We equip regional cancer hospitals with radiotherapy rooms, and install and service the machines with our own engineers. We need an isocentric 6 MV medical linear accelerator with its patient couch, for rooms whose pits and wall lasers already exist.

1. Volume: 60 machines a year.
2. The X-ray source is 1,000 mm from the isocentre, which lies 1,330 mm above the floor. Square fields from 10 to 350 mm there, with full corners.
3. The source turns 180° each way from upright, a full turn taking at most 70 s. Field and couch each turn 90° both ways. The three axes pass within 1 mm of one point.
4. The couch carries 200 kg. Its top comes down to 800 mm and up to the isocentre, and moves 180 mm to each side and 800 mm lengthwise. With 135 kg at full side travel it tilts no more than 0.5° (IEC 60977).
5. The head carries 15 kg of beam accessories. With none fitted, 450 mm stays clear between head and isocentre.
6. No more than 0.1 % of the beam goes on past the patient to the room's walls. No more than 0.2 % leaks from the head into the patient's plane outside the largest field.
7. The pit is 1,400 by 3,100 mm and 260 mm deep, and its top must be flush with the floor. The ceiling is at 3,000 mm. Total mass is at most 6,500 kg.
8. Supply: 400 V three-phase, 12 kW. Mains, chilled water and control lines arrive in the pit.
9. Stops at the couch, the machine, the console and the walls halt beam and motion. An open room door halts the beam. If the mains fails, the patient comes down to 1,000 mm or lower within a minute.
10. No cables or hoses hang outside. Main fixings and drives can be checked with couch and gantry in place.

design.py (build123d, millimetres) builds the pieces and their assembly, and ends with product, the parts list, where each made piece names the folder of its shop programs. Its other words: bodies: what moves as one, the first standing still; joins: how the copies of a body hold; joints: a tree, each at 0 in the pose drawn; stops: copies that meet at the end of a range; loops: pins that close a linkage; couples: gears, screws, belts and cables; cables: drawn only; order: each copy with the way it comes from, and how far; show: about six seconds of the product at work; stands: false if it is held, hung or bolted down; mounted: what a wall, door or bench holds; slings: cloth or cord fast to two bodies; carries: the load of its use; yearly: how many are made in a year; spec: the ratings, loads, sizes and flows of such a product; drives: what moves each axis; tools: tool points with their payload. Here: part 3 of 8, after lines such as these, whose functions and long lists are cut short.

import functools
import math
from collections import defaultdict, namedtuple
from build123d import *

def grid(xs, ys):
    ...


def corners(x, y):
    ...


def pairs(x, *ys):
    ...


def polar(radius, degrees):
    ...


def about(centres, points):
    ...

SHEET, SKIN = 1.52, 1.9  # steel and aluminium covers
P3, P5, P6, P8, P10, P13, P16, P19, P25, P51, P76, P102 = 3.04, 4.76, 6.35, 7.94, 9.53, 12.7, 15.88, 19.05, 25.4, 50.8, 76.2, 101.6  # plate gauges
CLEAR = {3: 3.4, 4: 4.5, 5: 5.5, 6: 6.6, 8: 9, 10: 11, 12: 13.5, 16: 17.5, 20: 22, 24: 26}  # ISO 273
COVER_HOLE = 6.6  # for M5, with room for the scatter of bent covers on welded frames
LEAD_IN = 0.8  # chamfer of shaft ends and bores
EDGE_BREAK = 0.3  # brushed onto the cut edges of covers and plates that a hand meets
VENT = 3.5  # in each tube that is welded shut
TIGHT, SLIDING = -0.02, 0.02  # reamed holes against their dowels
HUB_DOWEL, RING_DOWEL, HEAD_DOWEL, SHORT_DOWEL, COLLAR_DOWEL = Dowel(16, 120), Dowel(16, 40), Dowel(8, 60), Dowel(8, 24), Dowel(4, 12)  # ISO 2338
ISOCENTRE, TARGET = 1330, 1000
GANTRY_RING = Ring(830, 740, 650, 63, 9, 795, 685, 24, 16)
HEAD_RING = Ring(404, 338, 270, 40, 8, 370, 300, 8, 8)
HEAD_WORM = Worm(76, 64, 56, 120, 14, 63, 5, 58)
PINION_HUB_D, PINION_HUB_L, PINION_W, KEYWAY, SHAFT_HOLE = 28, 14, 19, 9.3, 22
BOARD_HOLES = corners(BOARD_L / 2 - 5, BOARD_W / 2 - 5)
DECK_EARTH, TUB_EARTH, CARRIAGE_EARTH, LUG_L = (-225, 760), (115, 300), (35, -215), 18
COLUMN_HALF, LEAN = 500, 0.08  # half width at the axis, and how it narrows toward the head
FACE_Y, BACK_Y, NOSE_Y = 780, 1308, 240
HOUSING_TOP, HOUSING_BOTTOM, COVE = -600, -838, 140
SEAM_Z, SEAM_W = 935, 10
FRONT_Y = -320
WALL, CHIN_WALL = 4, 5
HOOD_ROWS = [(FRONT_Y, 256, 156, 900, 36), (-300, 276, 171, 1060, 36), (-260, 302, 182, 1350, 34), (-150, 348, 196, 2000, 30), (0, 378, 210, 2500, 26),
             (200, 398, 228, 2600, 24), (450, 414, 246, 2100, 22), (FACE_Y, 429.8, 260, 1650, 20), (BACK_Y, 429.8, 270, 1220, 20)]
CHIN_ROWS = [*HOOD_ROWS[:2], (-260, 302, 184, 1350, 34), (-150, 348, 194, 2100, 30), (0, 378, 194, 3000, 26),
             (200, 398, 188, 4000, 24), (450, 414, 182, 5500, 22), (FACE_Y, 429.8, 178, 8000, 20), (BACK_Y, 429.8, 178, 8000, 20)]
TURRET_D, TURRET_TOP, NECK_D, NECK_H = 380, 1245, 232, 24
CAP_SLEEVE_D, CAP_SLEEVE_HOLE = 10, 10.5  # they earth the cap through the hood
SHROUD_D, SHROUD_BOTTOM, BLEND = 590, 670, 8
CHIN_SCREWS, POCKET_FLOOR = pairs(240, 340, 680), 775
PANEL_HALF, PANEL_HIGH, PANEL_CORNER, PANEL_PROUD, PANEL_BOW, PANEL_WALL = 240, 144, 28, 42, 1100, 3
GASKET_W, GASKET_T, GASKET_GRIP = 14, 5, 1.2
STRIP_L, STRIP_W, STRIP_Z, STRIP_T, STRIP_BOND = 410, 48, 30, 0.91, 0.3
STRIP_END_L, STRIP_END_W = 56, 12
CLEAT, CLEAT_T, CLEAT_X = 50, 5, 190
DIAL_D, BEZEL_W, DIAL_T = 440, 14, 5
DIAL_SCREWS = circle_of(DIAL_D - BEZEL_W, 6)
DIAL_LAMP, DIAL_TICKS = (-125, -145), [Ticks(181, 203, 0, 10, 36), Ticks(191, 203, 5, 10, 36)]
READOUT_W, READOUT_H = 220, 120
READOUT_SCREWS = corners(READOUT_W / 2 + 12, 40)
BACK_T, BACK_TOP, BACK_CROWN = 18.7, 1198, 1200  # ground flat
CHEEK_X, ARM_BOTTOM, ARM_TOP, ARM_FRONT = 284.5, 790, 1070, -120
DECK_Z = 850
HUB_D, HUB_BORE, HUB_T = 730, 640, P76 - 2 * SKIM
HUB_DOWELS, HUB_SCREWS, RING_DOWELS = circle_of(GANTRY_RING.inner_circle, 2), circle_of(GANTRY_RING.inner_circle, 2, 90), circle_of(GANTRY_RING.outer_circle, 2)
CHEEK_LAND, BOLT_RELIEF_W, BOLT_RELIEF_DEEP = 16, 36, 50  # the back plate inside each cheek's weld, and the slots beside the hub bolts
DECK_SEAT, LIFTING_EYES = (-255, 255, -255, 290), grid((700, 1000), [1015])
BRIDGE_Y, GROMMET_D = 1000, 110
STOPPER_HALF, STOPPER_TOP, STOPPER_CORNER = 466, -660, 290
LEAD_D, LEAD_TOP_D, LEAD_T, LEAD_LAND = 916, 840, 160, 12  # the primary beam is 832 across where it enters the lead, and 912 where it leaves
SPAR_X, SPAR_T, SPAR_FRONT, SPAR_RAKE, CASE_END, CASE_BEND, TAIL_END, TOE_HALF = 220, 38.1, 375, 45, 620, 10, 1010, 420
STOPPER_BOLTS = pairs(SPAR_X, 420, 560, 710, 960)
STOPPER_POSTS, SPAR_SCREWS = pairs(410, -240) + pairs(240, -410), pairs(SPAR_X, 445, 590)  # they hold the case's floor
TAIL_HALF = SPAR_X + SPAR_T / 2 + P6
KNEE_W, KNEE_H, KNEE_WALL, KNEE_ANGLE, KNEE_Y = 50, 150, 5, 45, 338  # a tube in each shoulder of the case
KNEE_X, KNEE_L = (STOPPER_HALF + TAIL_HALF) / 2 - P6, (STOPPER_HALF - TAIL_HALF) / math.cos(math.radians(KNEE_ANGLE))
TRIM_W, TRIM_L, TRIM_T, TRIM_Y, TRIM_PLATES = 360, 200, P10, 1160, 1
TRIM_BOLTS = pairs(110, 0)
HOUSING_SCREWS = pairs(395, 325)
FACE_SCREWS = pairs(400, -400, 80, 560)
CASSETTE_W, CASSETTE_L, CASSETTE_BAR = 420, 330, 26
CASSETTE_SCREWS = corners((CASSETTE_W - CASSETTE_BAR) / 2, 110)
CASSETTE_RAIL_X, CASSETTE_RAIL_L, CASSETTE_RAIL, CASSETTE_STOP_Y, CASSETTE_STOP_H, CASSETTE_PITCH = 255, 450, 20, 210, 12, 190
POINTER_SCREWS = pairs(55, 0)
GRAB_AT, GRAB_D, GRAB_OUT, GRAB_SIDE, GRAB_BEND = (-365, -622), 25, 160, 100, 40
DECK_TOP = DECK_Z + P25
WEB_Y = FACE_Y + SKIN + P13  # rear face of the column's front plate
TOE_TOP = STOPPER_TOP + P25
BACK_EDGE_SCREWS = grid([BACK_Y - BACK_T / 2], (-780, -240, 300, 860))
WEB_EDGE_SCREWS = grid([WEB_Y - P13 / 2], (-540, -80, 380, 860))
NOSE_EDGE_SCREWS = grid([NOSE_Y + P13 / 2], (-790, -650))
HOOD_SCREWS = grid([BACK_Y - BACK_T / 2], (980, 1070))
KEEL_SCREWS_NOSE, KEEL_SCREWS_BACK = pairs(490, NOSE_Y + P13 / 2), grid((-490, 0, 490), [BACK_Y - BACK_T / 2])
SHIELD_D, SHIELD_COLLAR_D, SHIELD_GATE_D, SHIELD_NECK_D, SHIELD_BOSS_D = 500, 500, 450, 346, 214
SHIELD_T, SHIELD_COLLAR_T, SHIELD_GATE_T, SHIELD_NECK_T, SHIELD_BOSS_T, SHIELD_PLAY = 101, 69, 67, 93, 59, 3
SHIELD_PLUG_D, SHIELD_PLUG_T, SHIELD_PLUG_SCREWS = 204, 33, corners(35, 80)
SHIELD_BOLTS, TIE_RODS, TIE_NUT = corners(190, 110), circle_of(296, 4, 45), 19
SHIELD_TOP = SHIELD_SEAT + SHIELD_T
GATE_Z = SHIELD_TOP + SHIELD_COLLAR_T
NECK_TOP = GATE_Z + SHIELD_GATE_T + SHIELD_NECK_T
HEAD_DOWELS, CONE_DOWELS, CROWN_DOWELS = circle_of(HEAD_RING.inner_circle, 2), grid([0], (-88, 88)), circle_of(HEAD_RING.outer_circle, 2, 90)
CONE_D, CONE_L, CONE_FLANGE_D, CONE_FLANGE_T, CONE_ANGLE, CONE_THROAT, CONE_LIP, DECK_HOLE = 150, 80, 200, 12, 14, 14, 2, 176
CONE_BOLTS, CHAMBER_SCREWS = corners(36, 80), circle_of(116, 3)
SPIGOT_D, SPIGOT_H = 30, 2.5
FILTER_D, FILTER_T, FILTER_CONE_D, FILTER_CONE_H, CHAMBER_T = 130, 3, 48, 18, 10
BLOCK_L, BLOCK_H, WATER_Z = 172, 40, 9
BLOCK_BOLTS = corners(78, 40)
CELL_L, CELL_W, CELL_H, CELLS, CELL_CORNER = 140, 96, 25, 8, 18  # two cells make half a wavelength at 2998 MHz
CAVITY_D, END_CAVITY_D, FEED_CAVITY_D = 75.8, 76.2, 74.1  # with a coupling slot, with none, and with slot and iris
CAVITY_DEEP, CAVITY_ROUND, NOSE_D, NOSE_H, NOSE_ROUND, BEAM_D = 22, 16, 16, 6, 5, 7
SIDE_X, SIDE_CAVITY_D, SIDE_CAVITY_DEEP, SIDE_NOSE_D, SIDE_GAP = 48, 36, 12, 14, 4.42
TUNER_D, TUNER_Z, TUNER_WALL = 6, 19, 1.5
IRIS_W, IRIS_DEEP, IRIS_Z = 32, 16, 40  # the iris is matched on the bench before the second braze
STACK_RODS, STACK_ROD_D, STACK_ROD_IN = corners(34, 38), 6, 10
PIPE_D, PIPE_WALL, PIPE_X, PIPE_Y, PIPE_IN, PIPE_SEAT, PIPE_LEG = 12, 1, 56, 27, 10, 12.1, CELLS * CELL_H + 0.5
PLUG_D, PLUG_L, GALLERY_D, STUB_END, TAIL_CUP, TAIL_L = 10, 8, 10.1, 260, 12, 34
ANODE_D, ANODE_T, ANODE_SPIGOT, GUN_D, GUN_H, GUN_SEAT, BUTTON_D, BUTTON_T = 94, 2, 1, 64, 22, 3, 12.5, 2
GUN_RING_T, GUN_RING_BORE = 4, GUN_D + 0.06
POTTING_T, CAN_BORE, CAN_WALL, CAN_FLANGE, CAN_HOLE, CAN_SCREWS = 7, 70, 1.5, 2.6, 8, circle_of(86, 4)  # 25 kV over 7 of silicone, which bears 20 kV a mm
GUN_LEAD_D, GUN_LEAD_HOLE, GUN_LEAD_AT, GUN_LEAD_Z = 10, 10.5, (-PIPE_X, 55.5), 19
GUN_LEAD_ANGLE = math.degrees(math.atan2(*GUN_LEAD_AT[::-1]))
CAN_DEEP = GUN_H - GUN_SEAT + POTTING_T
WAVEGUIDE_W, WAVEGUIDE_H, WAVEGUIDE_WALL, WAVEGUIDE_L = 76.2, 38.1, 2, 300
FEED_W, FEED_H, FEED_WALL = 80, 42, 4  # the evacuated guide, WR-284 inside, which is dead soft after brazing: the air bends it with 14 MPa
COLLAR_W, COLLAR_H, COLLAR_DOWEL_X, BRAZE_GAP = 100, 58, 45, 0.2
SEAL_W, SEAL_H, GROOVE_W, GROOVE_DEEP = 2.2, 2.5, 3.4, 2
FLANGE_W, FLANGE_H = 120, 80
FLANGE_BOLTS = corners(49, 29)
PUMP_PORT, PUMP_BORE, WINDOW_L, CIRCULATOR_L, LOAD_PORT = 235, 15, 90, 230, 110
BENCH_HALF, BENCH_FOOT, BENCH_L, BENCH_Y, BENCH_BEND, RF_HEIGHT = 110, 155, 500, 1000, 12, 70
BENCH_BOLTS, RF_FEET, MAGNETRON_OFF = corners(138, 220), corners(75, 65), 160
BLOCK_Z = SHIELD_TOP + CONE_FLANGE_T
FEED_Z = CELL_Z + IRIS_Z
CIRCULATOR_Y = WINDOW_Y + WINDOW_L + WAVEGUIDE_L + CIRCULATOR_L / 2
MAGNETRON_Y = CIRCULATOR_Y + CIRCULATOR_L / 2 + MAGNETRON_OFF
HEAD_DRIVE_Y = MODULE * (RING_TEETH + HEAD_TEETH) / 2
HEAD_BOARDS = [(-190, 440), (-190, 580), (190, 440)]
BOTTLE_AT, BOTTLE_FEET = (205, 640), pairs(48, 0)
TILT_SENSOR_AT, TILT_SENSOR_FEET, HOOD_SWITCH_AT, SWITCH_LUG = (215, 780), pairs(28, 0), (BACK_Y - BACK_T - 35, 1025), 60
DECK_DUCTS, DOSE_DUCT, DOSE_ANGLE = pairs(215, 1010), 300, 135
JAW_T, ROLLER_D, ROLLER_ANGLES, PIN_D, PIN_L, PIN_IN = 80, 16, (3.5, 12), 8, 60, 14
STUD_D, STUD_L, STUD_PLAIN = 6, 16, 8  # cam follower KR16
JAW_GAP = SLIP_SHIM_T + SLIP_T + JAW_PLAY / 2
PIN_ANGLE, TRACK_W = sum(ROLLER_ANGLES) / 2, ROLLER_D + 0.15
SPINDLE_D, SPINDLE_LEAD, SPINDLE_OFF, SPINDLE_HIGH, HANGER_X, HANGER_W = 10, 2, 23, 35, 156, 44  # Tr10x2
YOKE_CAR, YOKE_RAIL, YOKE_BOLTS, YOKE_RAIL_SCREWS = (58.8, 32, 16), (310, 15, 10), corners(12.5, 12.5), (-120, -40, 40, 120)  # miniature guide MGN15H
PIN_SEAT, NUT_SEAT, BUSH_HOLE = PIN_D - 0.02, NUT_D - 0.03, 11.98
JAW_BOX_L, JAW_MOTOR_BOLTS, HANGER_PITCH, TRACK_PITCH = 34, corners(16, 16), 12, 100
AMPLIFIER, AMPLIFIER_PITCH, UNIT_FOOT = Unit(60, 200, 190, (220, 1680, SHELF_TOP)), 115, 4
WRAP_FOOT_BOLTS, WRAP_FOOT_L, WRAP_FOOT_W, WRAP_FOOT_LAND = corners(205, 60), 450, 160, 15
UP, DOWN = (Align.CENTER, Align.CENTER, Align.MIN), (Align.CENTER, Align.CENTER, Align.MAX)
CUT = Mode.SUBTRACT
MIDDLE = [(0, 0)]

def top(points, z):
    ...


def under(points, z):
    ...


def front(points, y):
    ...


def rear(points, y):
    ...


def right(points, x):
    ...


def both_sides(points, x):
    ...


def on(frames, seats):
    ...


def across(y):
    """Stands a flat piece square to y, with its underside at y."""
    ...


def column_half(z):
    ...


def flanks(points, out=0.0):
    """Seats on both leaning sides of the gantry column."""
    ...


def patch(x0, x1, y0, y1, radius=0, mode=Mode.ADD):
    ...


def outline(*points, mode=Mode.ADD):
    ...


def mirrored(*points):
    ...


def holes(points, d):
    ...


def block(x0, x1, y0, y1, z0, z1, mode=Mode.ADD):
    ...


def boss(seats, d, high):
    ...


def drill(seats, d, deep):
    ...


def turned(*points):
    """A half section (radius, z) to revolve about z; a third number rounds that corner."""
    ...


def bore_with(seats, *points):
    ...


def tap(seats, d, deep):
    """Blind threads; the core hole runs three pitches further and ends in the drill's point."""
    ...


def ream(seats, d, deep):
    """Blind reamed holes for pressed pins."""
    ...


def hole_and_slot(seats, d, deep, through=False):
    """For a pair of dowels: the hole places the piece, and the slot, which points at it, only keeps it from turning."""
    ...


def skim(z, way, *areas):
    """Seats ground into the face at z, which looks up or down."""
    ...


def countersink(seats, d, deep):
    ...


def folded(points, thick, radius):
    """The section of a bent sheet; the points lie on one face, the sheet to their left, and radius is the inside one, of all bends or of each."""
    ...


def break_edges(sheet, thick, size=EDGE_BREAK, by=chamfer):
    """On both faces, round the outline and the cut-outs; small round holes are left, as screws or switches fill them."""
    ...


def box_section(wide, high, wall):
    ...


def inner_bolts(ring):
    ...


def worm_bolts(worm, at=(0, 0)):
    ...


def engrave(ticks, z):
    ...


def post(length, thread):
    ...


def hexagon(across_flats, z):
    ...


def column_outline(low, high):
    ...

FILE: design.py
def make_gantry_back():
    with BuildPart() as part:
        with BuildSketch(mode=Mode.PRIVATE) as opening:  # its flat sides carry the cheeks' welds past the axis
            Circle((HUB_BORE - 20) / 2)
            Rectangle(2 * (CHEEK_X - CHEEK_LAND), HUB_BORE, mode=Mode.INTERSECT)
        with BuildSketch() as sketch:
            column_outline(HOUSING_BOTTOM, BACK_TOP + 10)
            with Locations((0, BACK_TOP - BACK_CROWN)):
                Circle(BACK_CROWN, mode=Mode.INTERSECT)
            fillet(sketch.vertices().group_by(Axis.Y)[-1], 25)
            with Locations(*pairs(column_half(SEAM_Z), SEAM_Z)):
                Rectangle(24, 20, mode=CUT)
            add(opening.sketch, mode=CUT)
            holes(inner_bolts(GANTRY_RING), CLEAR[GANTRY_RING.bolt])
            holes(HUB_DOWELS, HUB_DOWEL.d + SLIDING)
        extrude(amount=BACK_T)
        break_edges(part, BACK_T)
        tap(on(across(BACK_Y).inverse(), flanks(BACK_EDGE_SCREWS + HOOD_SCREWS) + under(KEEL_SCREWS_BACK, HOUSING_BOTTOM)), 5, 14)
    return part.part


def make_gantry_web():
    with BuildPart() as part:
        with BuildSketch():
            column_outline(TOE_TOP, SEAM_Z - SEAM_W / 2 - 1)
            patch(-CHEEK_X - P19 - 1, CHEEK_X + P19 + 1, ARM_BOTTOM - 5, ARM_TOP, 4, CUT)
            patch(-250, 250, 400, 720, 50, CUT)
            patch(-250, 250, -580, -400, 50, CUT)
            RectangleRounded(READOUT_W + 2, READOUT_H + 2, 3, mode=CUT)
            holes(inner_bolts(GANTRY_RING) + [DIAL_LAMP], 32)
            holes(FACE_SCREWS, 5)
            holes(DIAL_SCREWS + READOUT_SCREWS, 4)
        extrude(amount=P13)
        tap(on(across(WEB_Y).inverse(), flanks(WEB_EDGE_SCREWS)), 5, 14)
    return part.part


def make_gantry_cheek():
    back = BACK_Y - BACK_T
    with BuildPart() as part:
        with BuildSketch():
            outline((WEB_Y, TOE_TOP), (back, TOE_TOP), (back, ARM_TOP), (ARM_FRONT + 200, ARM_TOP), (ARM_FRONT, SEAM_Z), (ARM_FRONT, ARM_BOTTOM), (WEB_Y, ARM_BOTTOM))
            for low, high in ((-550, -220), (150, 390), (460, 700)):
                patch(WEB_Y + 125, back - 125, low, high, 60, CUT)
            with Locations(*[(back, z) for x, z in inner_bolts(GANTRY_RING) if abs(x - CHEEK_X - P19 / 2) < BOLT_RELIEF_W]):
                SlotOverall(2 * BOLT_RELIEF_DEEP, BOLT_RELIEF_W, mode=CUT)  # room for the hub bolts' heads; the land between two is welded right through, over the hub
            holes(LIFTING_EYES, 40)
        extrude(amount=P19)
    return part.part


def make_head_deck():
    with BuildPart() as part:
        with BuildSketch():
            outline(*mirrored((CLEAT_X + 35, FRONT_Y + 15), (CHEEK_X, ARM_FRONT - 60), (CHEEK_X, BACK_Y - BACK_T)))
            holes(MIDDLE, DECK_HOLE)
            holes(HEAD_DOWELS, HEAD_DOWEL.d + TIGHT)
            holes(inner_bolts(HEAD_RING), HEAD_RING.bolt)
            holes(SHIELD_BOLTS, CLEAR[16])
            holes([(0, HEAD_DRIVE_Y)], SHAFT_HOLE)
            holes(worm_bolts(HEAD_WORM, (0, HEAD_DRIVE_Y)), CLEAR[HEAD_WORM.bolt])
            holes(about([(0, BENCH_Y)], BENCH_BOLTS), 8)
            holes(about([BOTTLE_AT], BOTTLE_FEET), 8)
            holes(about([TILT_SENSOR_AT], TILT_SENSOR_FEET), 5)
            holes(DECK_DUCTS, 100)
            holes([DECK_EARTH], 6)
            patch(-90, 90, 440, 720, 40, CUT)
            SlotCenterPoint(polar(DOSE_DUCT / 2, DOSE_ANGLE), polar(DOSE_DUCT, DOSE_ANGLE), 26, mode=CUT)
        extrude(amount=P25)
        tap(top(about(HEAD_BOARDS, BOARD_HOLES), P25), 3, 9)
        skim(0, -1, DECK_SEAT)
        skim(P25, 1, DECK_SEAT)
    return part.part


def make_gantry_toe():
    heel = CHEEK_X + P19 + 20
    with BuildPart() as part:
        with BuildSketch():
            outline(*mirrored((TOE_HALF, NOSE_Y + P13), (TOE_HALF, WEB_Y + 15), (heel, WEB_Y + 60), (heel, BACK_Y - BACK_T)))
            for opening in ((-170, 170, 310, 660), (-170, 170, 850, 1040), (-75, 75, 1085, 1235), (270, 380, 365, 660), (-380, -270, 365, 660)):
                patch(*opening, 30, CUT)
            holes(STOPPER_BOLTS, CLEAR[20])
            holes(about([(0, TRIM_Y)], TRIM_BOLTS), 16)
        extrude(amount=P25)
    return part.part


def make_housing_nose():
    with BuildPart() as part:
        with BuildSketch():
            column_outline(HOUSING_BOTTOM, HOUSING_TOP - SKIN)
            patch(-STOPPER_HALF - 2, STOPPER_HALF + 2, HOUSING_BOTTOM, STOPPER_TOP + 1, mode=CUT)
        extrude(amount=P13)
        break_edges(part, P13)
        tap(on(across(NOSE_Y + P13).inverse(), flanks(NOSE_EDGE_SCREWS) + under(KEEL_SCREWS_NOSE, HOUSING_BOTTOM)), 5, 14)
    return part.part


def make_cable_bridge():
    with BuildPart() as part:
        with BuildSketch():
            Rectangle(2 * CHEEK_X, GROMMET_D + 60)
            holes(MIDDLE, GROMMET_D)
            holes(WRAP_FOOT_BOLTS, 6)
        extrude(amount=P6)
    return part.part


def make_housing_post():
    return post(HOUSING_TOP - SKIN - TOE_TOP, 5)


def make_chin_post():
    return post(DECK_Z - POCKET_FLOOR - CHIN_WALL, 5)


def make_switch_lug():
    """Holds the hood's switch, which is at the origin."""
    end = BACK_Y - BACK_T - HOOD_SWITCH_AT[0]
    with BuildPart() as part:
        with BuildSketch():
            patch(-SWITCH_LUG / 3, SWITCH_LUG / 3, end - SWITCH_LUG, end)
            holes(MIDDLE, 12)
        extrude(amount=P13)
    return part.part


def make_panel_cleat():
    with BuildPart() as part:
        with BuildSketch(Plane.YZ):
            patch(0, CLEAT, 0, CLEAT)
            patch(CLEAT_T, CLEAT, CLEAT_T, CLEAT, mode=CUT)
        extrude(amount=CLEAT / 2, both=True)
        drill(front([(0, CLEAT * 0.6)], 0), CLEAR[6], CLEAT_T)
    return part.part


# ================================================================ beam stopper and counterweight
def cassette_bar_screws():
    return corners(CASSETTE_RAIL_X, CASSETTE_PITCH), corners(CASSETTE_PITCH, CASSETTE_STOP_Y)


def stopper_side():
    """One side of the case, from the middle of its front to the tail."""
    shoulder = NOSE_Y + 30
    return [(0, -STOPPER_HALF), (STOPPER_HALF, -STOPPER_HALF), (STOPPER_HALF, shoulder), (TAIL_HALF, shoulder + STOPPER_HALF - TAIL_HALF)]


def stopper_outline(end):
    with BuildSketch() as sketch:
        outline(*mirrored(*stopper_side()[1:], (TAIL_HALF, end)))
        fillet(sketch.vertices().group_by(Axis.Y)[0], STOPPER_CORNER)
    return sketch.sketch


def stopper_screws():
    return CASSETTE_SCREWS + POINTER_SCREWS + sum(cassette_bar_screws(), [])


def make_beam_stopper():
    """The face of the welded case that holds the lead."""
    with BuildPart() as part:
        with BuildSketch():
            add(stopper_outline(TAIL_END))
            patch(-160, 160, CASE_END, TAIL_END - 60, 40, CUT)
            holes(STOPPER_BOLTS, CLEAR[20])
            holes(stopper_screws(), 6)
        extrude(amount=P10)
        break_edges(part, P10)
    return part.part


def make_stopper_post():
    return post(LEAD_T, 8)


def make_stopper_floor():
    with BuildPart() as part:
        extrude(stopper_outline(CASE_END), P6)
        break_edges(part, P6)
        countersink(under(STOPPER_POSTS + SPAR_SCREWS, 0), 8, P6)
    return part.part


def make_stopper_rim():
    with BuildPart() as part:
        extrude(folded([*stopper_side(), (TAIL_HALF, CASE_END)], P6, [STOPPER_CORNER - P6, CASE_BEND, CASE_BEND]), LEAD_T / 2, both=True)
    return part.part


def make_stopper_spar():
    with BuildPart() as part:
        with BuildSketch():
            outline((SPAR_FRONT, 0), (TAIL_END, 0), (TAIL_END, -70), (CASE_END + 100, -LEAD_T), (SPAR_FRONT + SPAR_RAKE, -LEAD_T))
        extrude(amount=SPAR_T)
        tap(rear([(y, SPAR_T / 2) for x, y in STOPPER_BOLTS if x > 0], 0), 20, 42)
        tap(front([(y, SPAR_T / 2) for x, y in SPAR_SCREWS if x > 0], -LEAD_T), 8, 24)
    return part.part

def make_stopper_knee():
    """Welded round both ends and along face and rim, it carries the moment of the overhanging lead from the rim's side to the spar."""
    with BuildPart() as part:
        extrude(Plane.YZ * box_section(KNEE_W, KNEE_H, KNEE_WALL), KNEE_L, both=True)
        for end in (-1, 1):
            split(bisect_by=Plane((end * KNEE_L / 2, 0, 0), z_dir=Vector(end, 0, 0).rotate(Axis.Z, KNEE_ANGLE)), keep=Keep.BOTTOM)
        drill(front(MIDDLE, -KNEE_W / 2), VENT, KNEE_WALL)
    return part.part


def make_stopper_lead():
    """It widens with the beam, and is bedded in epoxy against the case's face and rim; pockets clear the screws' tips."""
    with BuildPart() as part:
        revolve(turned((0, 0), (LEAD_D / 2, 0), (LEAD_D / 2, LEAD_LAND), (LEAD_TOP_D / 2, LEAD_T), (0, LEAD_T)), Axis.Z)
        drill(top(stopper_screws(), LEAD_T), 14, 6)
    return part.part


def make_trim_plate():
    with BuildPart() as part:
        with BuildSketch():
            RectangleRounded(TRIM_W, TRIM_L, 15)
            holes(TRIM_BOLTS, CLEAR[16])
        extrude(amount=TRIM_T)
    return part.part


def make_cassette_frame():
    with BuildPart() as part:
        with BuildSketch():
            RectangleRounded(CASSETTE_W, CASSETTE_L, 24)
            RectangleRounded(CASSETTE_W - 2 * CASSETTE_BAR, CASSETTE_L - 2 * CASSETTE_BAR, 8, mode=CUT)
            holes(CASSETTE_SCREWS, CLEAR[6])
        extrude(amount=P13)
        break_edges(part, P13)
    return part.part


def cassette_bar(length, high):
    with BuildPart() as part:
        Box(length, CASSETTE_RAIL, high, align=UP)
        drill(top(pairs(CASSETTE_PITCH, 0), high), CLEAR[6], high)
    return part.part


def make_cassette_rail():
    return cassette_bar(CASSETTE_RAIL_L, CASSETTE_RAIL)


def make_cassette_stop():
    return cassette_bar(2 * CASSETTE_RAIL_X - CASSETTE_RAIL - 2, CASSETTE_STOP_H)


def make_back_pointer():
    with BuildPart() as part:
        with BuildSketch():
            SlotOverall(135, 44)
            holes(POINTER_SCREWS, CLEAR[6])
        extrude(amount=CASSETTE_STOP_H)
        block(-40, 40, -20, 20, 0, 36)
        boss(top(MIDDLE, 36), 30, 22)
    return part.part


def grab_path():
    return [(0, 0, 0), (0, 0, GRAB_OUT), (-GRAB_SIDE, 0, GRAB_OUT)]


def make_grab_handle():
    with BuildPart() as part:
        with BuildLine():
            FilletPolyline(*grab_path(), radius=GRAB_BEND)
        with BuildSketch():
            Circle(GRAB_D / 2)
        sweep()
    return part.part


# ================================================================ gantry covers
def eased(rows, y):
    """The row at y, on curves that pass through the given rows and never overshoot them."""
    rates = [[(v - u) / (b[0] - a[0]) for u, v in zip(a, b)] for a, b in zip(rows, rows[1:])]
    slopes = [rates[0], *([2 * p * q / (p + q) if p * q > 0 else 0 for p, q in zip(a, b)] for a, b in zip(rates, rates[1:])), rates[-1]]
    if not rows[0][0] < y < rows[-1][0]:
        k = 0 if y <= rows[0][0] else -1
        return [v + s * (y - rows[k][0]) for v, s in zip(rows[k], slopes[k])]
    k = max(i for i, row in enumerate(rows) if row[0] <= y)
    h = rows[k + 1][0] - rows[k][0]
    t = (y - rows[k][0]) / h
    return [(1 + 2 * t) * (1 - t) ** 2 * a + t * (1 - t) ** 2 * h * p + t * t * (3 - 2 * t) * b + t * t * (t - 1) * h * q for a, b, p, q in zip(rows[k], rows[k + 1], slopes[k], slopes[k + 1])]


def stations(end, count=22):
    """Places along a head shell, closest where it rounds in at the front; they run past both trimmed ends."""
    return [FRONT_Y - 10 + (end - FRONT_Y + 25) * (0.12 * k / count + 0.88 * (k / count) ** 2) for k in range(count + 1)]


def arch(rows, y, wall):
    """The section of a head shell at y, standing on the seam, or that of the room a wall further in."""
    _, half, high, crown, edge = eased(rows, y)
    _, widens, rises, flattens, _ = ((b - a) / 2 for a, b in zip(eased(rows, y - 1), eased(rows, y + 1)))
    reach = half - edge
    eaves_rise, mitre = rises + flattens * (reach / crown) ** 2 / 2, math.cos((math.acos(reach / crown) - LEAN) / 2)
    side, roof, eaves, corner = (wall * math.hypot(1, slope) for slope in (widens, rises, eaves_rise, (widens + eaves_rise) / 2 / mitre))
    ceiling = 1 / (1 / (crown - roof) + 2 * (eaves - roof) / reach**2)
    with BuildSketch(Plane.XZ.offset(-y)) as section:
        outline(*mirrored((half - side + LEAN * 10, -10), (half - side - LEAN * 300, 300)))
        with Locations((0, high - roof - ceiling)):
            Circle(ceiling, mode=Mode.INTERSECT)
        fillet(section.vertices().group_by(Axis.Y)[-1], edge + (corner * mitre - (side + eaves) / 2) / (1 - mitre))
    return section.sketch


@functools.cache
def hood_body(wall=0):
    shoulder, foot = TURRET_TOP - SEAM_Z - wall, 150
    with BuildPart() as part:
        loft([arch(HOOD_ROWS, y, wall) for y in stations(BACK_Y)])
        revolve(turned((0, foot), (TURRET_D / 2 + 5 - wall, foot), (TURRET_D / 2 - wall, shoulder, 14 - wall), (NECK_D / 2 - wall, shoulder, 5 + wall),
                       (NECK_D / 2 - 2 - wall, shoulder + NECK_H + 16, 6), (0, shoulder + NECK_H + 16)), Axis.Z)
        fillet(part.edges(Select.NEW), BLEND + wall)
    return part.part


@functools.cache
def chin_body(wall=0):
    """Drawn as it lies on its forming tool, upside down."""
    end, floor = SEAM_Z - SHROUD_BOTTOM + 12, SEAM_Z - POCKET_FLOOR - wall
    with BuildPart() as part:
        loft([arch(CHIN_ROWS, y, wall) for y in stations(FACE_Y)])
        revolve(turned((0, 120), (SHROUD_D / 2 + 8 - wall, 120), (SHROUD_D / 2 - wall, end, 6), (0, end)), Axis.Z)
        fillet(part.edges(Select.NEW), BLEND + wall)
        bore_with(top(CHIN_SCREWS, floor), (0, 0), (20 + 0.7 * wall, 0, 4 + wall), (38 + 0.7 * wall, 50), (0, 50))
        fillet(part.edges(Select.NEW), 12 - wall)
    return part.part


def make_hood():
    outside, room = hood_body(), hood_body(WALL)
    with BuildPart() as part:
        add(outside)
        block(-COLUMN_HALF, COLUMN_HALF, FRONT_Y, BACK_Y, SEAM_W / 2, TURRET_TOP + NECK_H - SEAM_Z, Mode.INTERSECT)
        add(room, mode=CUT)
        drill(top(TIE_RODS, TURRET_TOP - SEAM_Z), CAP_SLEEVE_HOLE, WALL)
        drill(on(Pos(0, 0, -SEAM_Z), flanks(HOOD_SCREWS, WALL + 1)), COVER_HOLE, WALL + 2)
    return part.part


def make_chin():
    outside, room = chin_body(), chin_body(CHIN_WALL)
    with BuildPart() as part:
        add(outside)
        block(-COLUMN_HALF, COLUMN_HALF, FRONT_Y, FACE_Y - 0.5, SEAM_W / 2, SEAM_Z - SHROUD_BOTTOM, Mode.INTERSECT)
        add(room, mode=CUT)
        drill(top(CHIN_SCREWS, SEAM_Z - POCKET_FLOOR), COVER_HOLE, CHIN_WALL)
    return part.part


def make_seam_strip():
    line = [(eased(HOOD_ROWS, y)[1], y) for y in (FRONT_Y, *stations(BACK_Y)[2:-1], BACK_Y)]
    with BuildPart() as part:
        with BuildSketch():
            with BuildLine():
                outer, inner = Spline(*((x + 1.5, y) for x, y in line)), Spline(*((x - 12, y) for x, y in line))
                Line(outer @ 0, inner @ 0)
                Line(outer @ 1, inner @ 1)
            make_face()
        extrude(amount=SEAM_W, dir=(0, 0, 1))
    return part.part


def screen(grow=0.0, z=0.0):
    """The outline of the head's front panel, grown all round."""
    crown, side = HOOD_ROWS[0][3] - GASKET_W, 1000
    with BuildSketch(Plane.XY.offset(z)) as sketch:
        Rectangle(4 * PANEL_HALF, 4 * PANEL_HIGH)
        for way in (-1, 1):
            with Locations((0, way * (PANEL_HIGH - crown))):
                Circle(crown + grow, mode=Mode.INTERSECT)
            with Locations(Pos(way * (PANEL_HALF - side), 0) * Rot(0, 0, 90)):
                Circle(side + grow, mode=Mode.INTERSECT)
        fillet(sketch.vertices(), PANEL_CORNER + grow)
    return sketch.sketch


@functools.cache
def panel_body(wall=0):
    with BuildPart() as part:
        loft([screen(0.5 - wall, -10), screen(-2.5 - wall, 50)])
        with Locations(Pos(0, 0, PANEL_PROUD - PANEL_BOW) * Rot(90, 0, 0)):
            Cylinder(PANEL_BOW - wall, 4 * PANEL_HIGH, mode=Mode.INTERSECT)
        fillet(part.faces().sort_by(Axis.Z)[-1].edges(), 10 - wall)
    return part.part


def make_front_panel():
    outside, room = panel_body(), panel_body(PANEL_WALL)
    with BuildPart() as part:
        add(outside)
        split(bisect_by=Plane.XY)
        add(room, mode=CUT)
    return part.part


def make_panel_carrier():
    with BuildPart() as part:
        extrude(screen(3), P10)
        with BuildSketch():
            RectangleRounded(2 * CLEAT_X - 60, 2 * PANEL_HIGH - 90, 30)
        extrude(amount=P10, mode=CUT)
        drill(top(pairs(CLEAT_X, DECK_TOP + CLEAT * 0.6 - SEAM_Z), P10), 6, P10)
    return part.part


def make_panel_gasket():
    """A rubber ring stretched over the front panel; it covers the gap to the head shells and holds no pressure."""
    with BuildPart() as part:
        extrude(screen(GASKET_W), GASKET_T)
        extrude(screen(-GASKET_GRIP), GASKET_T, mode=CUT)
    return part.part


def make_name_strip():
    sweep_angle = math.degrees(STRIP_L / PANEL_BOW)
    with BuildPart() as part:
        with BuildSketch(Plane.YZ.rotated((0, -sweep_angle / 2, 0))):
            patch(-STRIP_W / 2, STRIP_W / 2, PANEL_BOW, PANEL_BOW + STRIP_T)
        revolve(axis=Axis.Y, revolution_arc=sweep_angle)
        break_edges(part, STRIP_T)
    return part.part


def make_strip_end():
    with BuildPart() as part:
        with BuildSketch():
            RectangleRounded(STRIP_END_W, STRIP_END_L, 3)
        extrude(amount=P3)
    return part.part


def make_face_cover(edge_break=EDGE_BREAK):
    with BuildPart() as part:
        extrude(Plane.YZ * folded([(FACE_Y, ARM_BOTTOM - 5), (FACE_Y, HOUSING_TOP), (NOSE_Y, HOUSING_TOP)], SKIN, COVE), 2 * COLUMN_HALF, both=True)
        with BuildSketch(Plane.XZ):
            outline(*mirrored(*((column_half(z) - 0.4, z) for z in (HOUSING_BOTTOM, SEAM_Z))))
        extrude(amount=-BACK_Y, mode=Mode.INTERSECT)
        block(-READOUT_W / 2, READOUT_W / 2, FACE_Y, WEB_Y, -READOUT_H / 2, READOUT_H / 2, CUT)
        drill(front(FACE_SCREWS, FACE_Y) + top(HOUSING_SCREWS, HOUSING_TOP), COVER_HOLE, SKIN)
        drill(front(DIAL_SCREWS, FACE_Y), CLEAR[4], SKIN)
        drill(front([DIAL_LAMP], FACE_Y), 32, SKIN)
        break_edges(part, SKIN, edge_break, by=fillet)
    return part.part


def make_flank_cover():
    stretch = math.hypot(1, LEAN)
    low, step, high = (z * stretch for z in (HOUSING_BOTTOM - SKIN, HOUSING_TOP, SEAM_Z - SEAM_W / 2 - 0.2))
    with BuildPart() as part:
        with BuildSketch() as sketch:
            outline((NOSE_Y, low), (BACK_Y, low), (BACK_Y, high), (FACE_Y, high), (FACE_Y, step), (NOSE_Y, step))
            fillet(sketch.vertices().sort_by_distance((FACE_Y, step, 0))[0], COVE)
            holes([(y, z * stretch) for y, z in BACK_EDGE_SCREWS + WEB_EDGE_SCREWS + NOSE_EDGE_SCREWS], COVER_HOLE)
        extrude(amount=SKIN)
        break_edges(part, SKIN)
    return part.part


def make_keel_cover():
    half = column_half(HOUSING_BOTTOM) - 0.4
    with BuildPart() as part:
        with BuildSketch():
            patch(-half, half, NOSE_Y, BACK_Y, 2)
            holes(KEEL_SCREWS_NOSE + KEEL_SCREWS_BACK, COVER_HOLE)
        extrude(amount=SKIN)
        break_edges(part, SKIN)
    return part.part


def make_dial():
    with BuildPart() as part:
        with BuildSketch():
            Circle(DIAL_D / 2)
            holes(DIAL_SCREWS, CLEAR[4])
            holes([DIAL_LAMP], 12.4)
        extrude(amount=DIAL_T)
        for ticks in DIAL_TICKS:
            engrave(ticks, DIAL_T)
    return part.part


def make_dial_bezel():
    with BuildPart() as part:
        with BuildSketch():
            Circle(DIAL_D / 2 + 2)
            holes(MIDDLE, DIAL_D - 2 * BEZEL_W)
            holes(DIAL_SCREWS, CLEAR[4])
        extrude(amount=P5)
        break_edges(part, P5)
    return part.part


def make_pilot_lamp():
    with BuildPart() as part:
        revolve(turned((0, -24), (6, -24), (6, 0), (11, 0), (11, 7, 5), (0, 7)), Axis.Z)
    return part.part


def make_readout():
    with BuildPart() as part:
        with BuildSketch():
            RectangleRounded(READOUT_W + 44, READOUT_H, 4)
            holes(READOUT_SCREWS, CLEAR[4])
        extrude(amount=3)
        with BuildSketch(Plane.XY.offset(-12)):
            RectangleRounded(READOUT_W, READOUT_H, 4)
        extrude(amount=50)
    return part.part


# ================================================================ shielding and beam line
def make_shield_base():
    with BuildPart() as part:
        with BuildSketch():
            Circle(SHIELD_D / 2)
            holes(MIDDLE, CONE_D + 4)
            patch(-55, 55, HEAD_DRIVE_Y - HEAD_WORM.box / 2 - 5, SHIELD_D, 12, CUT)
        extrude(amount=SHIELD_T)
        tap(under(SHIELD_BOLTS, 0), 16, 32)
        ream(under(HEAD_DOWELS, 0), HEAD_DOWEL.d + SLIDING, 19)
        tap(top(TIE_RODS, SHIELD_T), 12, 26)
        tap(top(CONE_BOLTS, SHIELD_T), 8, 18)
        ream(top(CONE_DOWELS, SHIELD_T), SHORT_DOWEL.d + TIGHT, SHORT_DOWEL.long / 2)
    return part.part


def tube_way(long):
    """The opening for the tube in a lead ring; feed collar and gun lead lie on its wide side."""
    patch(-long / 2 - SHIELD_PLAY, long / 2 + SHIELD_PLAY, -CELL_W / 2 - SHIELD_PLAY, CELL_W / 2 + GUN_LEAD_D + SHIELD_PLAY, 5, CUT)


def shield_ring(d, long, thick):
    with BuildPart() as part:
        with BuildSketch():
            Circle(d / 2)
            tube_way(long)
            holes(TIE_RODS, CLEAR[12])
        extrude(amount=thick)
    return part.part


def make_shield_collar():
    ring = shield_ring(SHIELD_COLLAR_D, BLOCK_L, SHIELD_COLLAR_T)
    with BuildPart() as part:
        add(ring)
        drill(under(MIDDLE, 0), CONE_FLANGE_D + 2 * SHIELD_PLAY, CONE_FLANGE_T + 10)
        with Locations(*top(pairs(PIPE_X, SHIELD_COLLAR_D / 4), CONE_FLANGE_T + WATER_Z - PIPE_D / 2 - 2)):
            Box(PIPE_D + 3, SHIELD_COLLAR_D / 2, SHIELD_COLLAR_T, align=UP, mode=CUT)
    return part.part


def make_shield_gate():
    ring = shield_ring(SHIELD_GATE_D, CELL_L, SHIELD_GATE_T)
    with BuildPart() as part:
        add(ring)
        block(-FEED_W / 2 - 2, FEED_W / 2 + 2, 0, SHIELD_GATE_D, 0, FEED_Z + FEED_H / 2 + 2 - GATE_Z, CUT)
    return part.part


def make_shield_neck():
    ring = shield_ring(SHIELD_NECK_D, CELL_L, SHIELD_NECK_T)
    with BuildPart() as part:
        add(ring)
        with BuildSketch(Plane.XY.offset(SHIELD_NECK_T)):
            Circle(SHIELD_BOSS_D / 2)
            tube_way(CELL_L)
        extrude(amount=SHIELD_BOSS_T)
        tap(top(SHIELD_PLUG_SCREWS, SHIELD_NECK_T + SHIELD_BOSS_T), 6, 16)
    return part.part


def make_shield_plug():
    """Shuts the tube's way behind the gun. It stands on the neck, clear of the tube, and takes a blow on the gun cap."""
    with BuildPart() as part:
        Cylinder(SHIELD_PLUG_D / 2, SHIELD_PLUG_T, align=UP)
        chamfer(part.edges().filter_by(GeomType.CIRCLE), LEAD_IN)
        countersink(top(SHIELD_PLUG_SCREWS, SHIELD_PLUG_T), 6, SHIELD_PLUG_T)
    return part.part


def make_tie_nut():
    length = TURRET_TOP - WALL - NECK_TOP
    with BuildPart() as part:
        extrude(hexagon(TIE_NUT, 0), length)
        drill(top(MIDDLE, length), 5, length)
        tap(under(MIDDLE, 0), 12, 17)
    return part.part


def cone_section():
    """The bore opens toward the patient at the half angle of the beam; z = 0 is the underside of the flange."""
    slope, focus, end = math.tan(math.radians(CONE_ANGLE)), TARGET - SHIELD_TOP, CONE_FLANGE_T + SPIGOT_H
    register, lip = FILTER_D / 2 + 0.05, -CONE_L - CONE_LIP  # centres the flattening filter
    return [((focus + CONE_L) * slope, -CONE_L), (register, -CONE_L), (register, lip + 0.5), (register + 0.5, lip), (CONE_D / 2 - 1, lip), (CONE_D / 2, lip + 1),
            (CONE_D / 2, 0), (CONE_FLANGE_D / 2, 0), (CONE_FLANGE_D / 2, CONE_FLANGE_T),
            (SPIGOT_D / 2 - 0.05, CONE_FLANGE_T), (SPIGOT_D / 2 - 0.05, end - 0.5), (SPIGOT_D / 2 - 0.55, end), (CONE_THROAT / 2, end), (CONE_THROAT / 2, focus - CONE_THROAT / 2 / slope)]


def make_primary_cone():
    with BuildPart() as part:
        revolve(turned(*cone_section()), Axis.Z)
        drill(top(CONE_BOLTS, CONE_FLANGE_T), CLEAR[8], CONE_FLANGE_T)
        hole_and_slot(top(CONE_DOWELS, CONE_FLANGE_T), SHORT_DOWEL.d + SLIDING, CONE_FLANGE_T, through=True)
        drill(top(BLOCK_BOLTS, CONE_FLANGE_T), 6, CONE_FLANGE_T)
        tap(under(CHAMBER_SCREWS, -CONE_L), 4, 10)
    return part.part


def filter_section():
    return [(0, FILTER_T + FILTER_CONE_H), (1.5, FILTER_T + FILTER_CONE_H), (FILTER_CONE_D / 4, FILTER_T + FILTER_CONE_H / 3), (FILTER_CONE_D / 2, FILTER_T), (FILTER_D / 2, FILTER_T), (FILTER_D / 2, 0), (0, 0)]


def make_flattening_filter():
    with BuildPart() as part:
        revolve(turned(*filter_section()), Axis.Z)
        drill(top(CHAMBER_SCREWS, FILTER_T), CLEAR[4], FILTER_T)
    return part.part


def make_monitor_chamber():
    with BuildPart() as part:
        Cylinder(FILTER_D / 2, CHAMBER_T, align=UP)
        drill(top(MIDDLE, CHAMBER_T) + under(MIDDLE, 0), 90, 3)
        drill(top(CHAMBER_SCREWS, CHAMBER_T), CLEAR[4], CHAMBER_T)
    return part.part


def half_cavity(z, d):
    bore_with(top(MIDDLE, z), (0, 0), (d / 2, 0), (d / 2, -CAVITY_DEEP, CAVITY_ROUND), (NOSE_D / 2, -CAVITY_DEEP, NOSE_ROUND), (NOSE_D / 2, NOSE_H - CAVITY_DEEP), (0, NOSE_H - CAVITY_DEEP))


def pointed(seats, d, deep):
    """Blind holes; deep is measured to the drill's point."""
    bore_with(seats, (0, 0), (d / 2, 0), (d / 2, 0.3 * d - deep), (0, -deep))


def tube_cell(cavity_d):
    """Half a main cavity above and half a side cavity below, whose nose lies parallel to the beam; where they break into each other is the coupling slot."""
    with BuildPart() as part:
        Box(CELL_L, CELL_W, CELL_H, align=UP)
        chamfer(part.edges().filter_by(Axis.Z), CELL_CORNER)
        half_cavity(CELL_H, cavity_d)
        Hole(BEAM_D / 2)
        bore_with(under([(SIDE_X, 0)], 0), (0, 0), (SIDE_CAVITY_D / 2, 0), (SIDE_CAVITY_D / 2, -SIDE_CAVITY_DEEP), (SIDE_NOSE_D / 2, -SIDE_CAVITY_DEEP), (SIDE_NOSE_D / 2, -SIDE_GAP / 2), (0, -SIDE_GAP / 2))
        drill(top(STACK_RODS, CELL_H), STACK_ROD_D + SLIDING, CELL_H)
        drill(top(corners(PIPE_X, PIPE_Y), CELL_H), PIPE_SEAT, CELL_H)
        pointed(front([(0, TUNER_Z)], -CELL_W / 2), TUNER_D, (CELL_W - cavity_d) / 2 - TUNER_WALL)
        pointed(right([(0, SIDE_CAVITY_DEEP / 2)], CELL_L / 2), TUNER_D, (CELL_L - SIDE_CAVITY_D) / 2 - SIDE_X - TUNER_WALL)
    return part.part


def make_tube_cell():
    return tube_cell(CAVITY_D)


def make_feed_cell():
    cell = tube_cell(FEED_CAVITY_D)
    with BuildPart() as part:
        add(cell)
        block(-IRIS_W / 2, IRIS_W / 2, CAVITY_D / 4, CELL_W / 2, CELL_H - IRIS_DEEP, CELL_H, CUT)
        ream(rear(pairs(COLLAR_DOWEL_X, IRIS_Z - CELL_H), CELL_W / 2), COLLAR_DOWEL.d + TIGHT, COLLAR_DOWEL.long / 2)
    return part.part


def make_stack_rod():
    """Keeps the cells in line in the furnace, where the foils between them braze it in."""
    with BuildPart() as part:
        Cylinder(STACK_ROD_D / 2, STACK_ROD_IN + CELLS * CELL_H, align=UP)
    return part.part


PIPE_SEATS = top(corners(PIPE_X, PIPE_Y), BLOCK_H)
STUB_SEATS, GALLERY_ENDS = rear(pairs(PIPE_X, WATER_Z), CELL_W / 2), both_sides([(-PIPE_Y, WATER_Z)], BLOCK_L / 2)
WATER_WAYS = [(GALLERY_ENDS, GALLERY_D, BLOCK_L / 2 + 4), (PIPE_SEATS, PLUG_D, BLOCK_H - WATER_Z + 4), (STUB_SEATS, GALLERY_D, CELL_W / 2 - PIPE_Y + 9), (PIPE_SEATS + STUB_SEATS, PIPE_SEAT, PIPE_IN + 0.3 * PIPE_SEAT)]


def make_target_block():
    """The water goes up and down one side of the tube, through the gallery beside the target, and up and down the other."""
    with BuildPart() as part:
        Box(BLOCK_L, CELL_W, BLOCK_H, align=UP)
        half_cavity(BLOCK_H, END_CAVITY_D)
        Hole(BEAM_D / 2)
        drill(under(MIDDLE, 0), SPIGOT_D, SPIGOT_H + 0.5)
        chamfer(part.faces().sort_by(Axis.Z)[0].inner_wires()[0].edges(), 0.5)
        drill(under(MIDDLE, 0), BUTTON_D, TARGET - BLOCK_Z)
        drill(top(BLOCK_BOLTS, BLOCK_H), CLEAR[6], BLOCK_H)
        ream(top(STACK_RODS, BLOCK_H), STACK_ROD_D + SLIDING, STACK_ROD_IN - 1)
        for passage in WATER_WAYS:
            pointed(*passage)
    return part.part


def make_gallery_plug():
    with BuildPart() as part:
        Cylinder(PLUG_D / 2, PLUG_L, align=DOWN)
    return part.part


def make_water_stub():
    with BuildPart() as part:
        boss(top(MIDDLE, -PIPE_IN), PIPE_D, PIPE_IN + STUB_END - CELL_W / 2)
        Hole(PIPE_D / 2 - PIPE_WALL)
    return part.part


def make_cooling_pipe():
    with BuildPart() as part:
        with BuildLine(Plane.YZ):
            Line((-PIPE_Y, -PIPE_IN), (-PIPE_Y, PIPE_LEG))
            CenterArc((0, PIPE_LEG), PIPE_Y, 180, -180)
            Line((PIPE_Y, PIPE_LEG), (PIPE_Y, -PIPE_IN))
        with BuildSketch(Pos(0, -PIPE_Y, -PIPE_IN)):
            Circle(PIPE_D / 2)
            Circle(PIPE_D / 2 - PIPE_WALL, mode=CUT)
        sweep()
    return part.part


def make_target_button():
    with BuildPart() as part:
        Cylinder(BUTTON_D / 2 - 0.03, BUTTON_T, align=DOWN)
    return part.part


def make_hose_tail():
    cup, bore = PIPE_SEAT / 2, PIPE_D / 2 - PIPE_WALL
    with BuildPart() as part:
        revolve(turned((cup, -TAIL_CUP), (8, -TAIL_CUP), (8, 6), (6.5, 6), (6.5, TAIL_L - 8), (7, TAIL_L - 8), (6, TAIL_L), (bore, TAIL_L), (bore, 0), (cup, 0)), Axis.Z)
    return part.part


def anode_section():
    """Its spigot sits in the last cavity; its boss centres the gun ring and seats the gun."""
    spigot, seat, floor = CAVITY_D / 2 - 0.03, GUN_D / 2, ANODE_T + GUN_RING_T - GUN_SEAT
    return [(BEAM_D / 2, -ANODE_SPIGOT), (spigot - 0.3, -ANODE_SPIGOT), (spigot, 0.3 - ANODE_SPIGOT), (spigot, 0), (ANODE_D / 2, 0), (ANODE_D / 2, ANODE_T),
            (seat, ANODE_T), (seat, floor - 0.3), (seat - 0.3, floor), (BEAM_D / 2, floor)]


def make_anode_plate():
    """The copper end wall of the bunching cavity."""
    with BuildPart() as part:
        revolve(turned(*anode_section()), Axis.Z)
    return part.part


def gun_ring_section():
    bore = GUN_RING_BORE / 2
    return [(bore + 0.3, GUN_RING_T), (bore, GUN_RING_T - 0.3), (bore, 0.2), (bore + 0.2, 0), (ANODE_D / 2, 0), (ANODE_D / 2, GUN_RING_T)]


def make_gun_ring():
    """The stainless rim that the gun is welded into."""
    with BuildPart() as part:
        revolve(turned(*gun_ring_section()), Axis.Z)
        drill(top(CAN_SCREWS, GUN_RING_T), 3, GUN_RING_T)
    return part.part


GUN_OUTSIDE = [(24, GUN_SEAT), (24, GUN_H - 5), (12, GUN_H - 5), (12, GUN_H), (0, GUN_H)]
GUN_LEAD_SEAT = on(Rot(0, 0, GUN_LEAD_ANGLE), right([(0, GUN_LEAD_Z)], CAN_BORE / 2 + CAN_WALL))


def make_electron_gun():
    with BuildPart() as part:
        revolve(turned((20, 0), (GUN_D / 2 - 0.5, 0), (GUN_D / 2, 0.5), (GUN_D / 2, GUN_SEAT), *GUN_OUTSIDE, (0, 6), (6, 5), (6, 13), (20, 13)), Axis.Z)
    return part.part


def can_section():
    bore, wall = CAN_BORE / 2, CAN_BORE / 2 + CAN_WALL
    return [(CAN_HOLE / 2, CAN_DEEP + CAN_WALL), (wall, CAN_DEEP + CAN_WALL), (wall, CAN_FLANGE), (ANODE_D / 2, CAN_FLANGE), (ANODE_D / 2, 0), (bore, 0), (bore, CAN_DEEP), (CAN_HOLE / 2, CAN_DEEP)]


def make_gun_can():
    """The earthed screen round the gun's live end; the potting is poured through the hole in its top."""
    with BuildPart() as part:
        revolve(turned(*can_section()), Axis.Z)
        drill(top(CAN_SCREWS, CAN_FLANGE), CLEAR[3], CAN_FLANGE)
        drill(GUN_LEAD_SEAT, GUN_LEAD_HOLE, 2 * CAN_WALL)
    return part.part


def make_gun_potting():
    with BuildPart() as part:
        revolve(turned(*((r, z - GUN_SEAT) for r, z in GUN_OUTSIDE), (0, CAN_DEEP), (CAN_BORE / 2, CAN_DEEP, 0.5), (CAN_BORE / 2, 0)), Axis.Z)
        drill(GUN_LEAD_SEAT, GUN_LEAD_D, CAN_BORE / 2 + CAN_WALL - 10)
    return part.part


def make_ion_pump():
    with BuildPart() as part:
        Cylinder(10, 14, align=UP)
        block(-28, 28, -28, 28, 14, 52)
        drill(under(MIDDLE, 0), PUMP_BORE, 30)
    return part.part


def make_exhaust_tube():
    """The tube is pumped out and baked through it; then it is pinched shut, as drawn, and the ion pump takes over."""
    with BuildPart() as part:
        Cylinder(10, 44, align=UP)
        with BuildSketch(Plane.XZ):
            outline(*mirrored((11, 0), (11, 28), (1, 42), (1, 44)))
        extrude(amount=11, both=True, mode=Mode.INTERSECT)
        Cylinder(16, 2, align=UP)
        drill(under(MIDDLE, 0), PUMP_BORE, 28)
    return part.part


def make_feed_guide():
    with BuildPart() as part:
        with BuildSketch(Plane.XZ):
            Rectangle(FEED_W, FEED_H)
            Rectangle(FEED_W - 2 * FEED_WALL, FEED_H - 2 * FEED_WALL, mode=CUT)
        extrude(amount=-WAVEGUIDE_L)
        drill(top([(0, PUMP_PORT)], FEED_H / 2), PUMP_BORE, FEED_H)
    return part.part


def make_feed_collar():
    with BuildPart() as part:
        with BuildSketch():
            RectangleRounded(COLLAR_W, COLLAR_H, 4)
            Rectangle(FEED_W + BRAZE_GAP, FEED_H + BRAZE_GAP, mode=CUT)
            holes(pairs(COLLAR_DOWEL_X, 0), COLLAR_DOWEL.d + SLIDING)
        extrude(amount=P6)
    return part.part


def seal_ring(wide, high):
    """Lies on the floor of the groove round a flange's opening."""
    with BuildPart() as part:
        with BuildSketch(Plane.XY.offset(-GROOVE_DEEP)):
            RectangleRounded(WAVEGUIDE_W + 6 + wide, WAVEGUIDE_H + 6 + wide, 7 + wide / 2)
            RectangleRounded(WAVEGUIDE_W + 6 - wide, WAVEGUIDE_H + 6 - wide, 7 - wide / 2, mode=CUT)
        extrude(amount=high)
    return part.part


def make_flange_gasket():
    return seal_ring(SEAL_W, SEAL_H)


def ports(seats, neck, tapped=False):
    """WR-284 flanges of a bought microwave unit, each on a neck of waveguide; a tapped flange has the gasket's groove."""
    groove = seal_ring(GROOVE_W, GROOVE_DEEP)
    with Locations(*seats):
        Box(FLANGE_W, FLANGE_H, P10, align=DOWN)
        Box(WAVEGUIDE_W, WAVEGUIDE_H, neck, align=DOWN)
        Box(WAVEGUIDE_W - 2 * WAVEGUIDE_WALL, WAVEGUIDE_H - 2 * WAVEGUIDE_WALL, neck - 2, align=DOWN, mode=CUT)
        if tapped:
            add(groove, mode=CUT)
    drill(on(seats, top(FLANGE_BOLTS, 0)), 6 if tapped else CLEAR[6], P10)


WINDOW_PORTS = rear(MIDDLE, WINDOW_L)
CIRCULATOR_PORTS = front(MIDDLE, -CIRCULATOR_L / 2) + rear(MIDDLE, CIRCULATOR_L / 2) + right(MIDDLE, LOAD_PORT)

def make_flexible_guide():
    """Takes up the scatter between tube and bench; its corrugations are left out"""
    with BuildPart() as part:
        ports(front(MIDDLE, 0) + rear(MIDDLE, WAVEGUIDE_L), WAVEGUIDE_L / 2 + 5)
    return part.part


def rf_foot():
    with BuildSketch(Plane.XY.offset(-RF_HEIGHT)) as foot:
        RectangleRounded(180, 160, 8)
        holes(RF_FEET, CLEAR[8])
    return foot.sketch


def make_rf_window():
    with BuildPart() as part:
        boss(rear(MIDDLE, 28), 96, WINDOW_L - 56)
        ports(WINDOW_PORTS, WINDOW_L / 2, tapped=True)
        with Locations(*front(MIDDLE, -P6)):
            Box(FEED_W + 8, FEED_H + 8, P6 + 30, align=DOWN)
            Box(FEED_W + BRAZE_GAP, FEED_H + BRAZE_GAP, P6, align=DOWN, mode=CUT)
            Box(WAVEGUIDE_W - 2 * WAVEGUIDE_WALL, WAVEGUIDE_H - 2 * WAVEGUIDE_WALL, P6 + WINDOW_L / 2 - 2, align=DOWN, mode=CUT)
    return part.part


def make_circulator():
    with BuildPart() as part:
        extrude(rf_foot(), 8)
        revolve(turned((0, -RF_HEIGHT), (55, -RF_HEIGHT), (55, -25), (68, -25), (68, 25), (55, 25), (55, 60, 4), (0, 60)), Axis.Z)
        ports(CIRCULATOR_PORTS, 62, tapped=True)
    return part.part


def make_water_load():
    with BuildPart() as part:
        revolve(turned((0, 45), (46, 45), (46, 90), (26, 135), (0, 135)), Axis.Z)
        ports(under(MIDDLE, 0), 50)
    return part.part


def make_magnetron():
    """Anode block between the poles of its magnet, with the cathode stem behind and the tuner on top."""
    with BuildPart() as part:
        extrude(rf_foot(), 8)
        block(-135, 135, -48, 48, 8 - RF_HEIGHT, 55)
        block(-70, 70, -48, 48, 22 - RF_HEIGHT, 55, CUT)
        boss(right(MIDDLE, -70), 60, 140)
        boss(right(MIDDLE, -42), 112, 84)
        boss(rear(MIDDLE, 40), 44, 55)
        boss(top(MIDDLE, 40), 50, 55)
        ports(front(MIDDLE, -MAGNETRON_OFF), MAGNETRON_OFF - 45)
    return part.part


def make_microwave_bench():
    high = FEED_Z - RF_HEIGHT - DECK_TOP - P8
    with BuildPart() as part:
        extrude(Plane.XZ * folded(mirrored((-BENCH_FOOT, 0), (-BENCH_HALF + P8, 0), (-BENCH_HALF + P8, high)), P8, BENCH_BEND), BENCH_L / 2, both=True)
        drill(top(BENCH_BOLTS, P8), CLEAR[8], P8)
        drill(top(about([(0, CIRCULATOR_Y - BENCH_Y), (0, MAGNETRON_Y - BENCH_Y)], RF_FEET), high + P8), 8, P8)
    return part.part


def make_gas_bottle():
    with BuildPart() as part:
        with BuildSketch():
            SlotOverall(120, 60)
            holes(BOTTLE_FEET, CLEAR[8])
        extrude(amount=UNIT_FOOT)
        revolve(turned((0, 0), (36, 0), (36, 170, 24), (10, 170), (10, 185), (20, 185), (20, 215), (0, 215)), Axis.Z)
    return part.part


def make_tilt_sensor():
    with BuildPart() as part:
        with BuildSketch():
            RectangleRounded(70, 40, 5)
            holes(TILT_SENSOR_FEET, CLEAR[5])
        extrude(amount=UNIT_FOOT)
        Box(40, 40, 26, align=UP)
    return part.part


# ================================================================ collimator
def jaw_angle(field):
    return math.degrees(math.atan(field / 2 / TARGET))


def from_target(radius, angle):
    """Across and along the beam, measured from the target."""
    return polar(radius, angle - 90)


def track_inside(jaws):
    return jaws.long / 2 + JAW_GAP


def spindle_y(jaws):
    return track_inside(jaws) + P13 + SPINDLE_OFF


def jaw_frame_screws(jaws):
    return corners(TRACK_PITCH, track_inside(jaws) + P13 / 2) + pairs(HANGER_X + P10 / 2, spindle_y(jaws) - HANGER_PITCH, spindle_y(jaws) + HANGER_PITCH)


def yoke_rail_screws(jaws):
    return grid(YOKE_RAIL_SCREWS, [spindle_y(jaws)])


def jaw_seats(jaws, *angles):
    points = [(x, z + jaws.near) for x, z in (from_target(jaws.arc, a) for a in angles)]
    return rear(points, jaws.long / 2) + front(points, -jaws.long / 2)


def jaw(jaws):
    """Each cam follower's plain shank sits in a reamed seat ahead of its thread."""
    with BuildPart() as part:
        block(0, jaws.wide, -jaws.long / 2, jaws.long / 2, -JAW_T, 0)
        tap(jaw_seats(jaws, *ROLLER_ANGLES), STUD_D, STUD_L + 3)
        drill(jaw_seats(jaws, *ROLLER_ANGLES), STUD_D + 0.01, STUD_PLAIN)
        ream(jaw_seats(jaws, PIN_ANGLE), PIN_SEAT, PIN_IN)
    return part.part
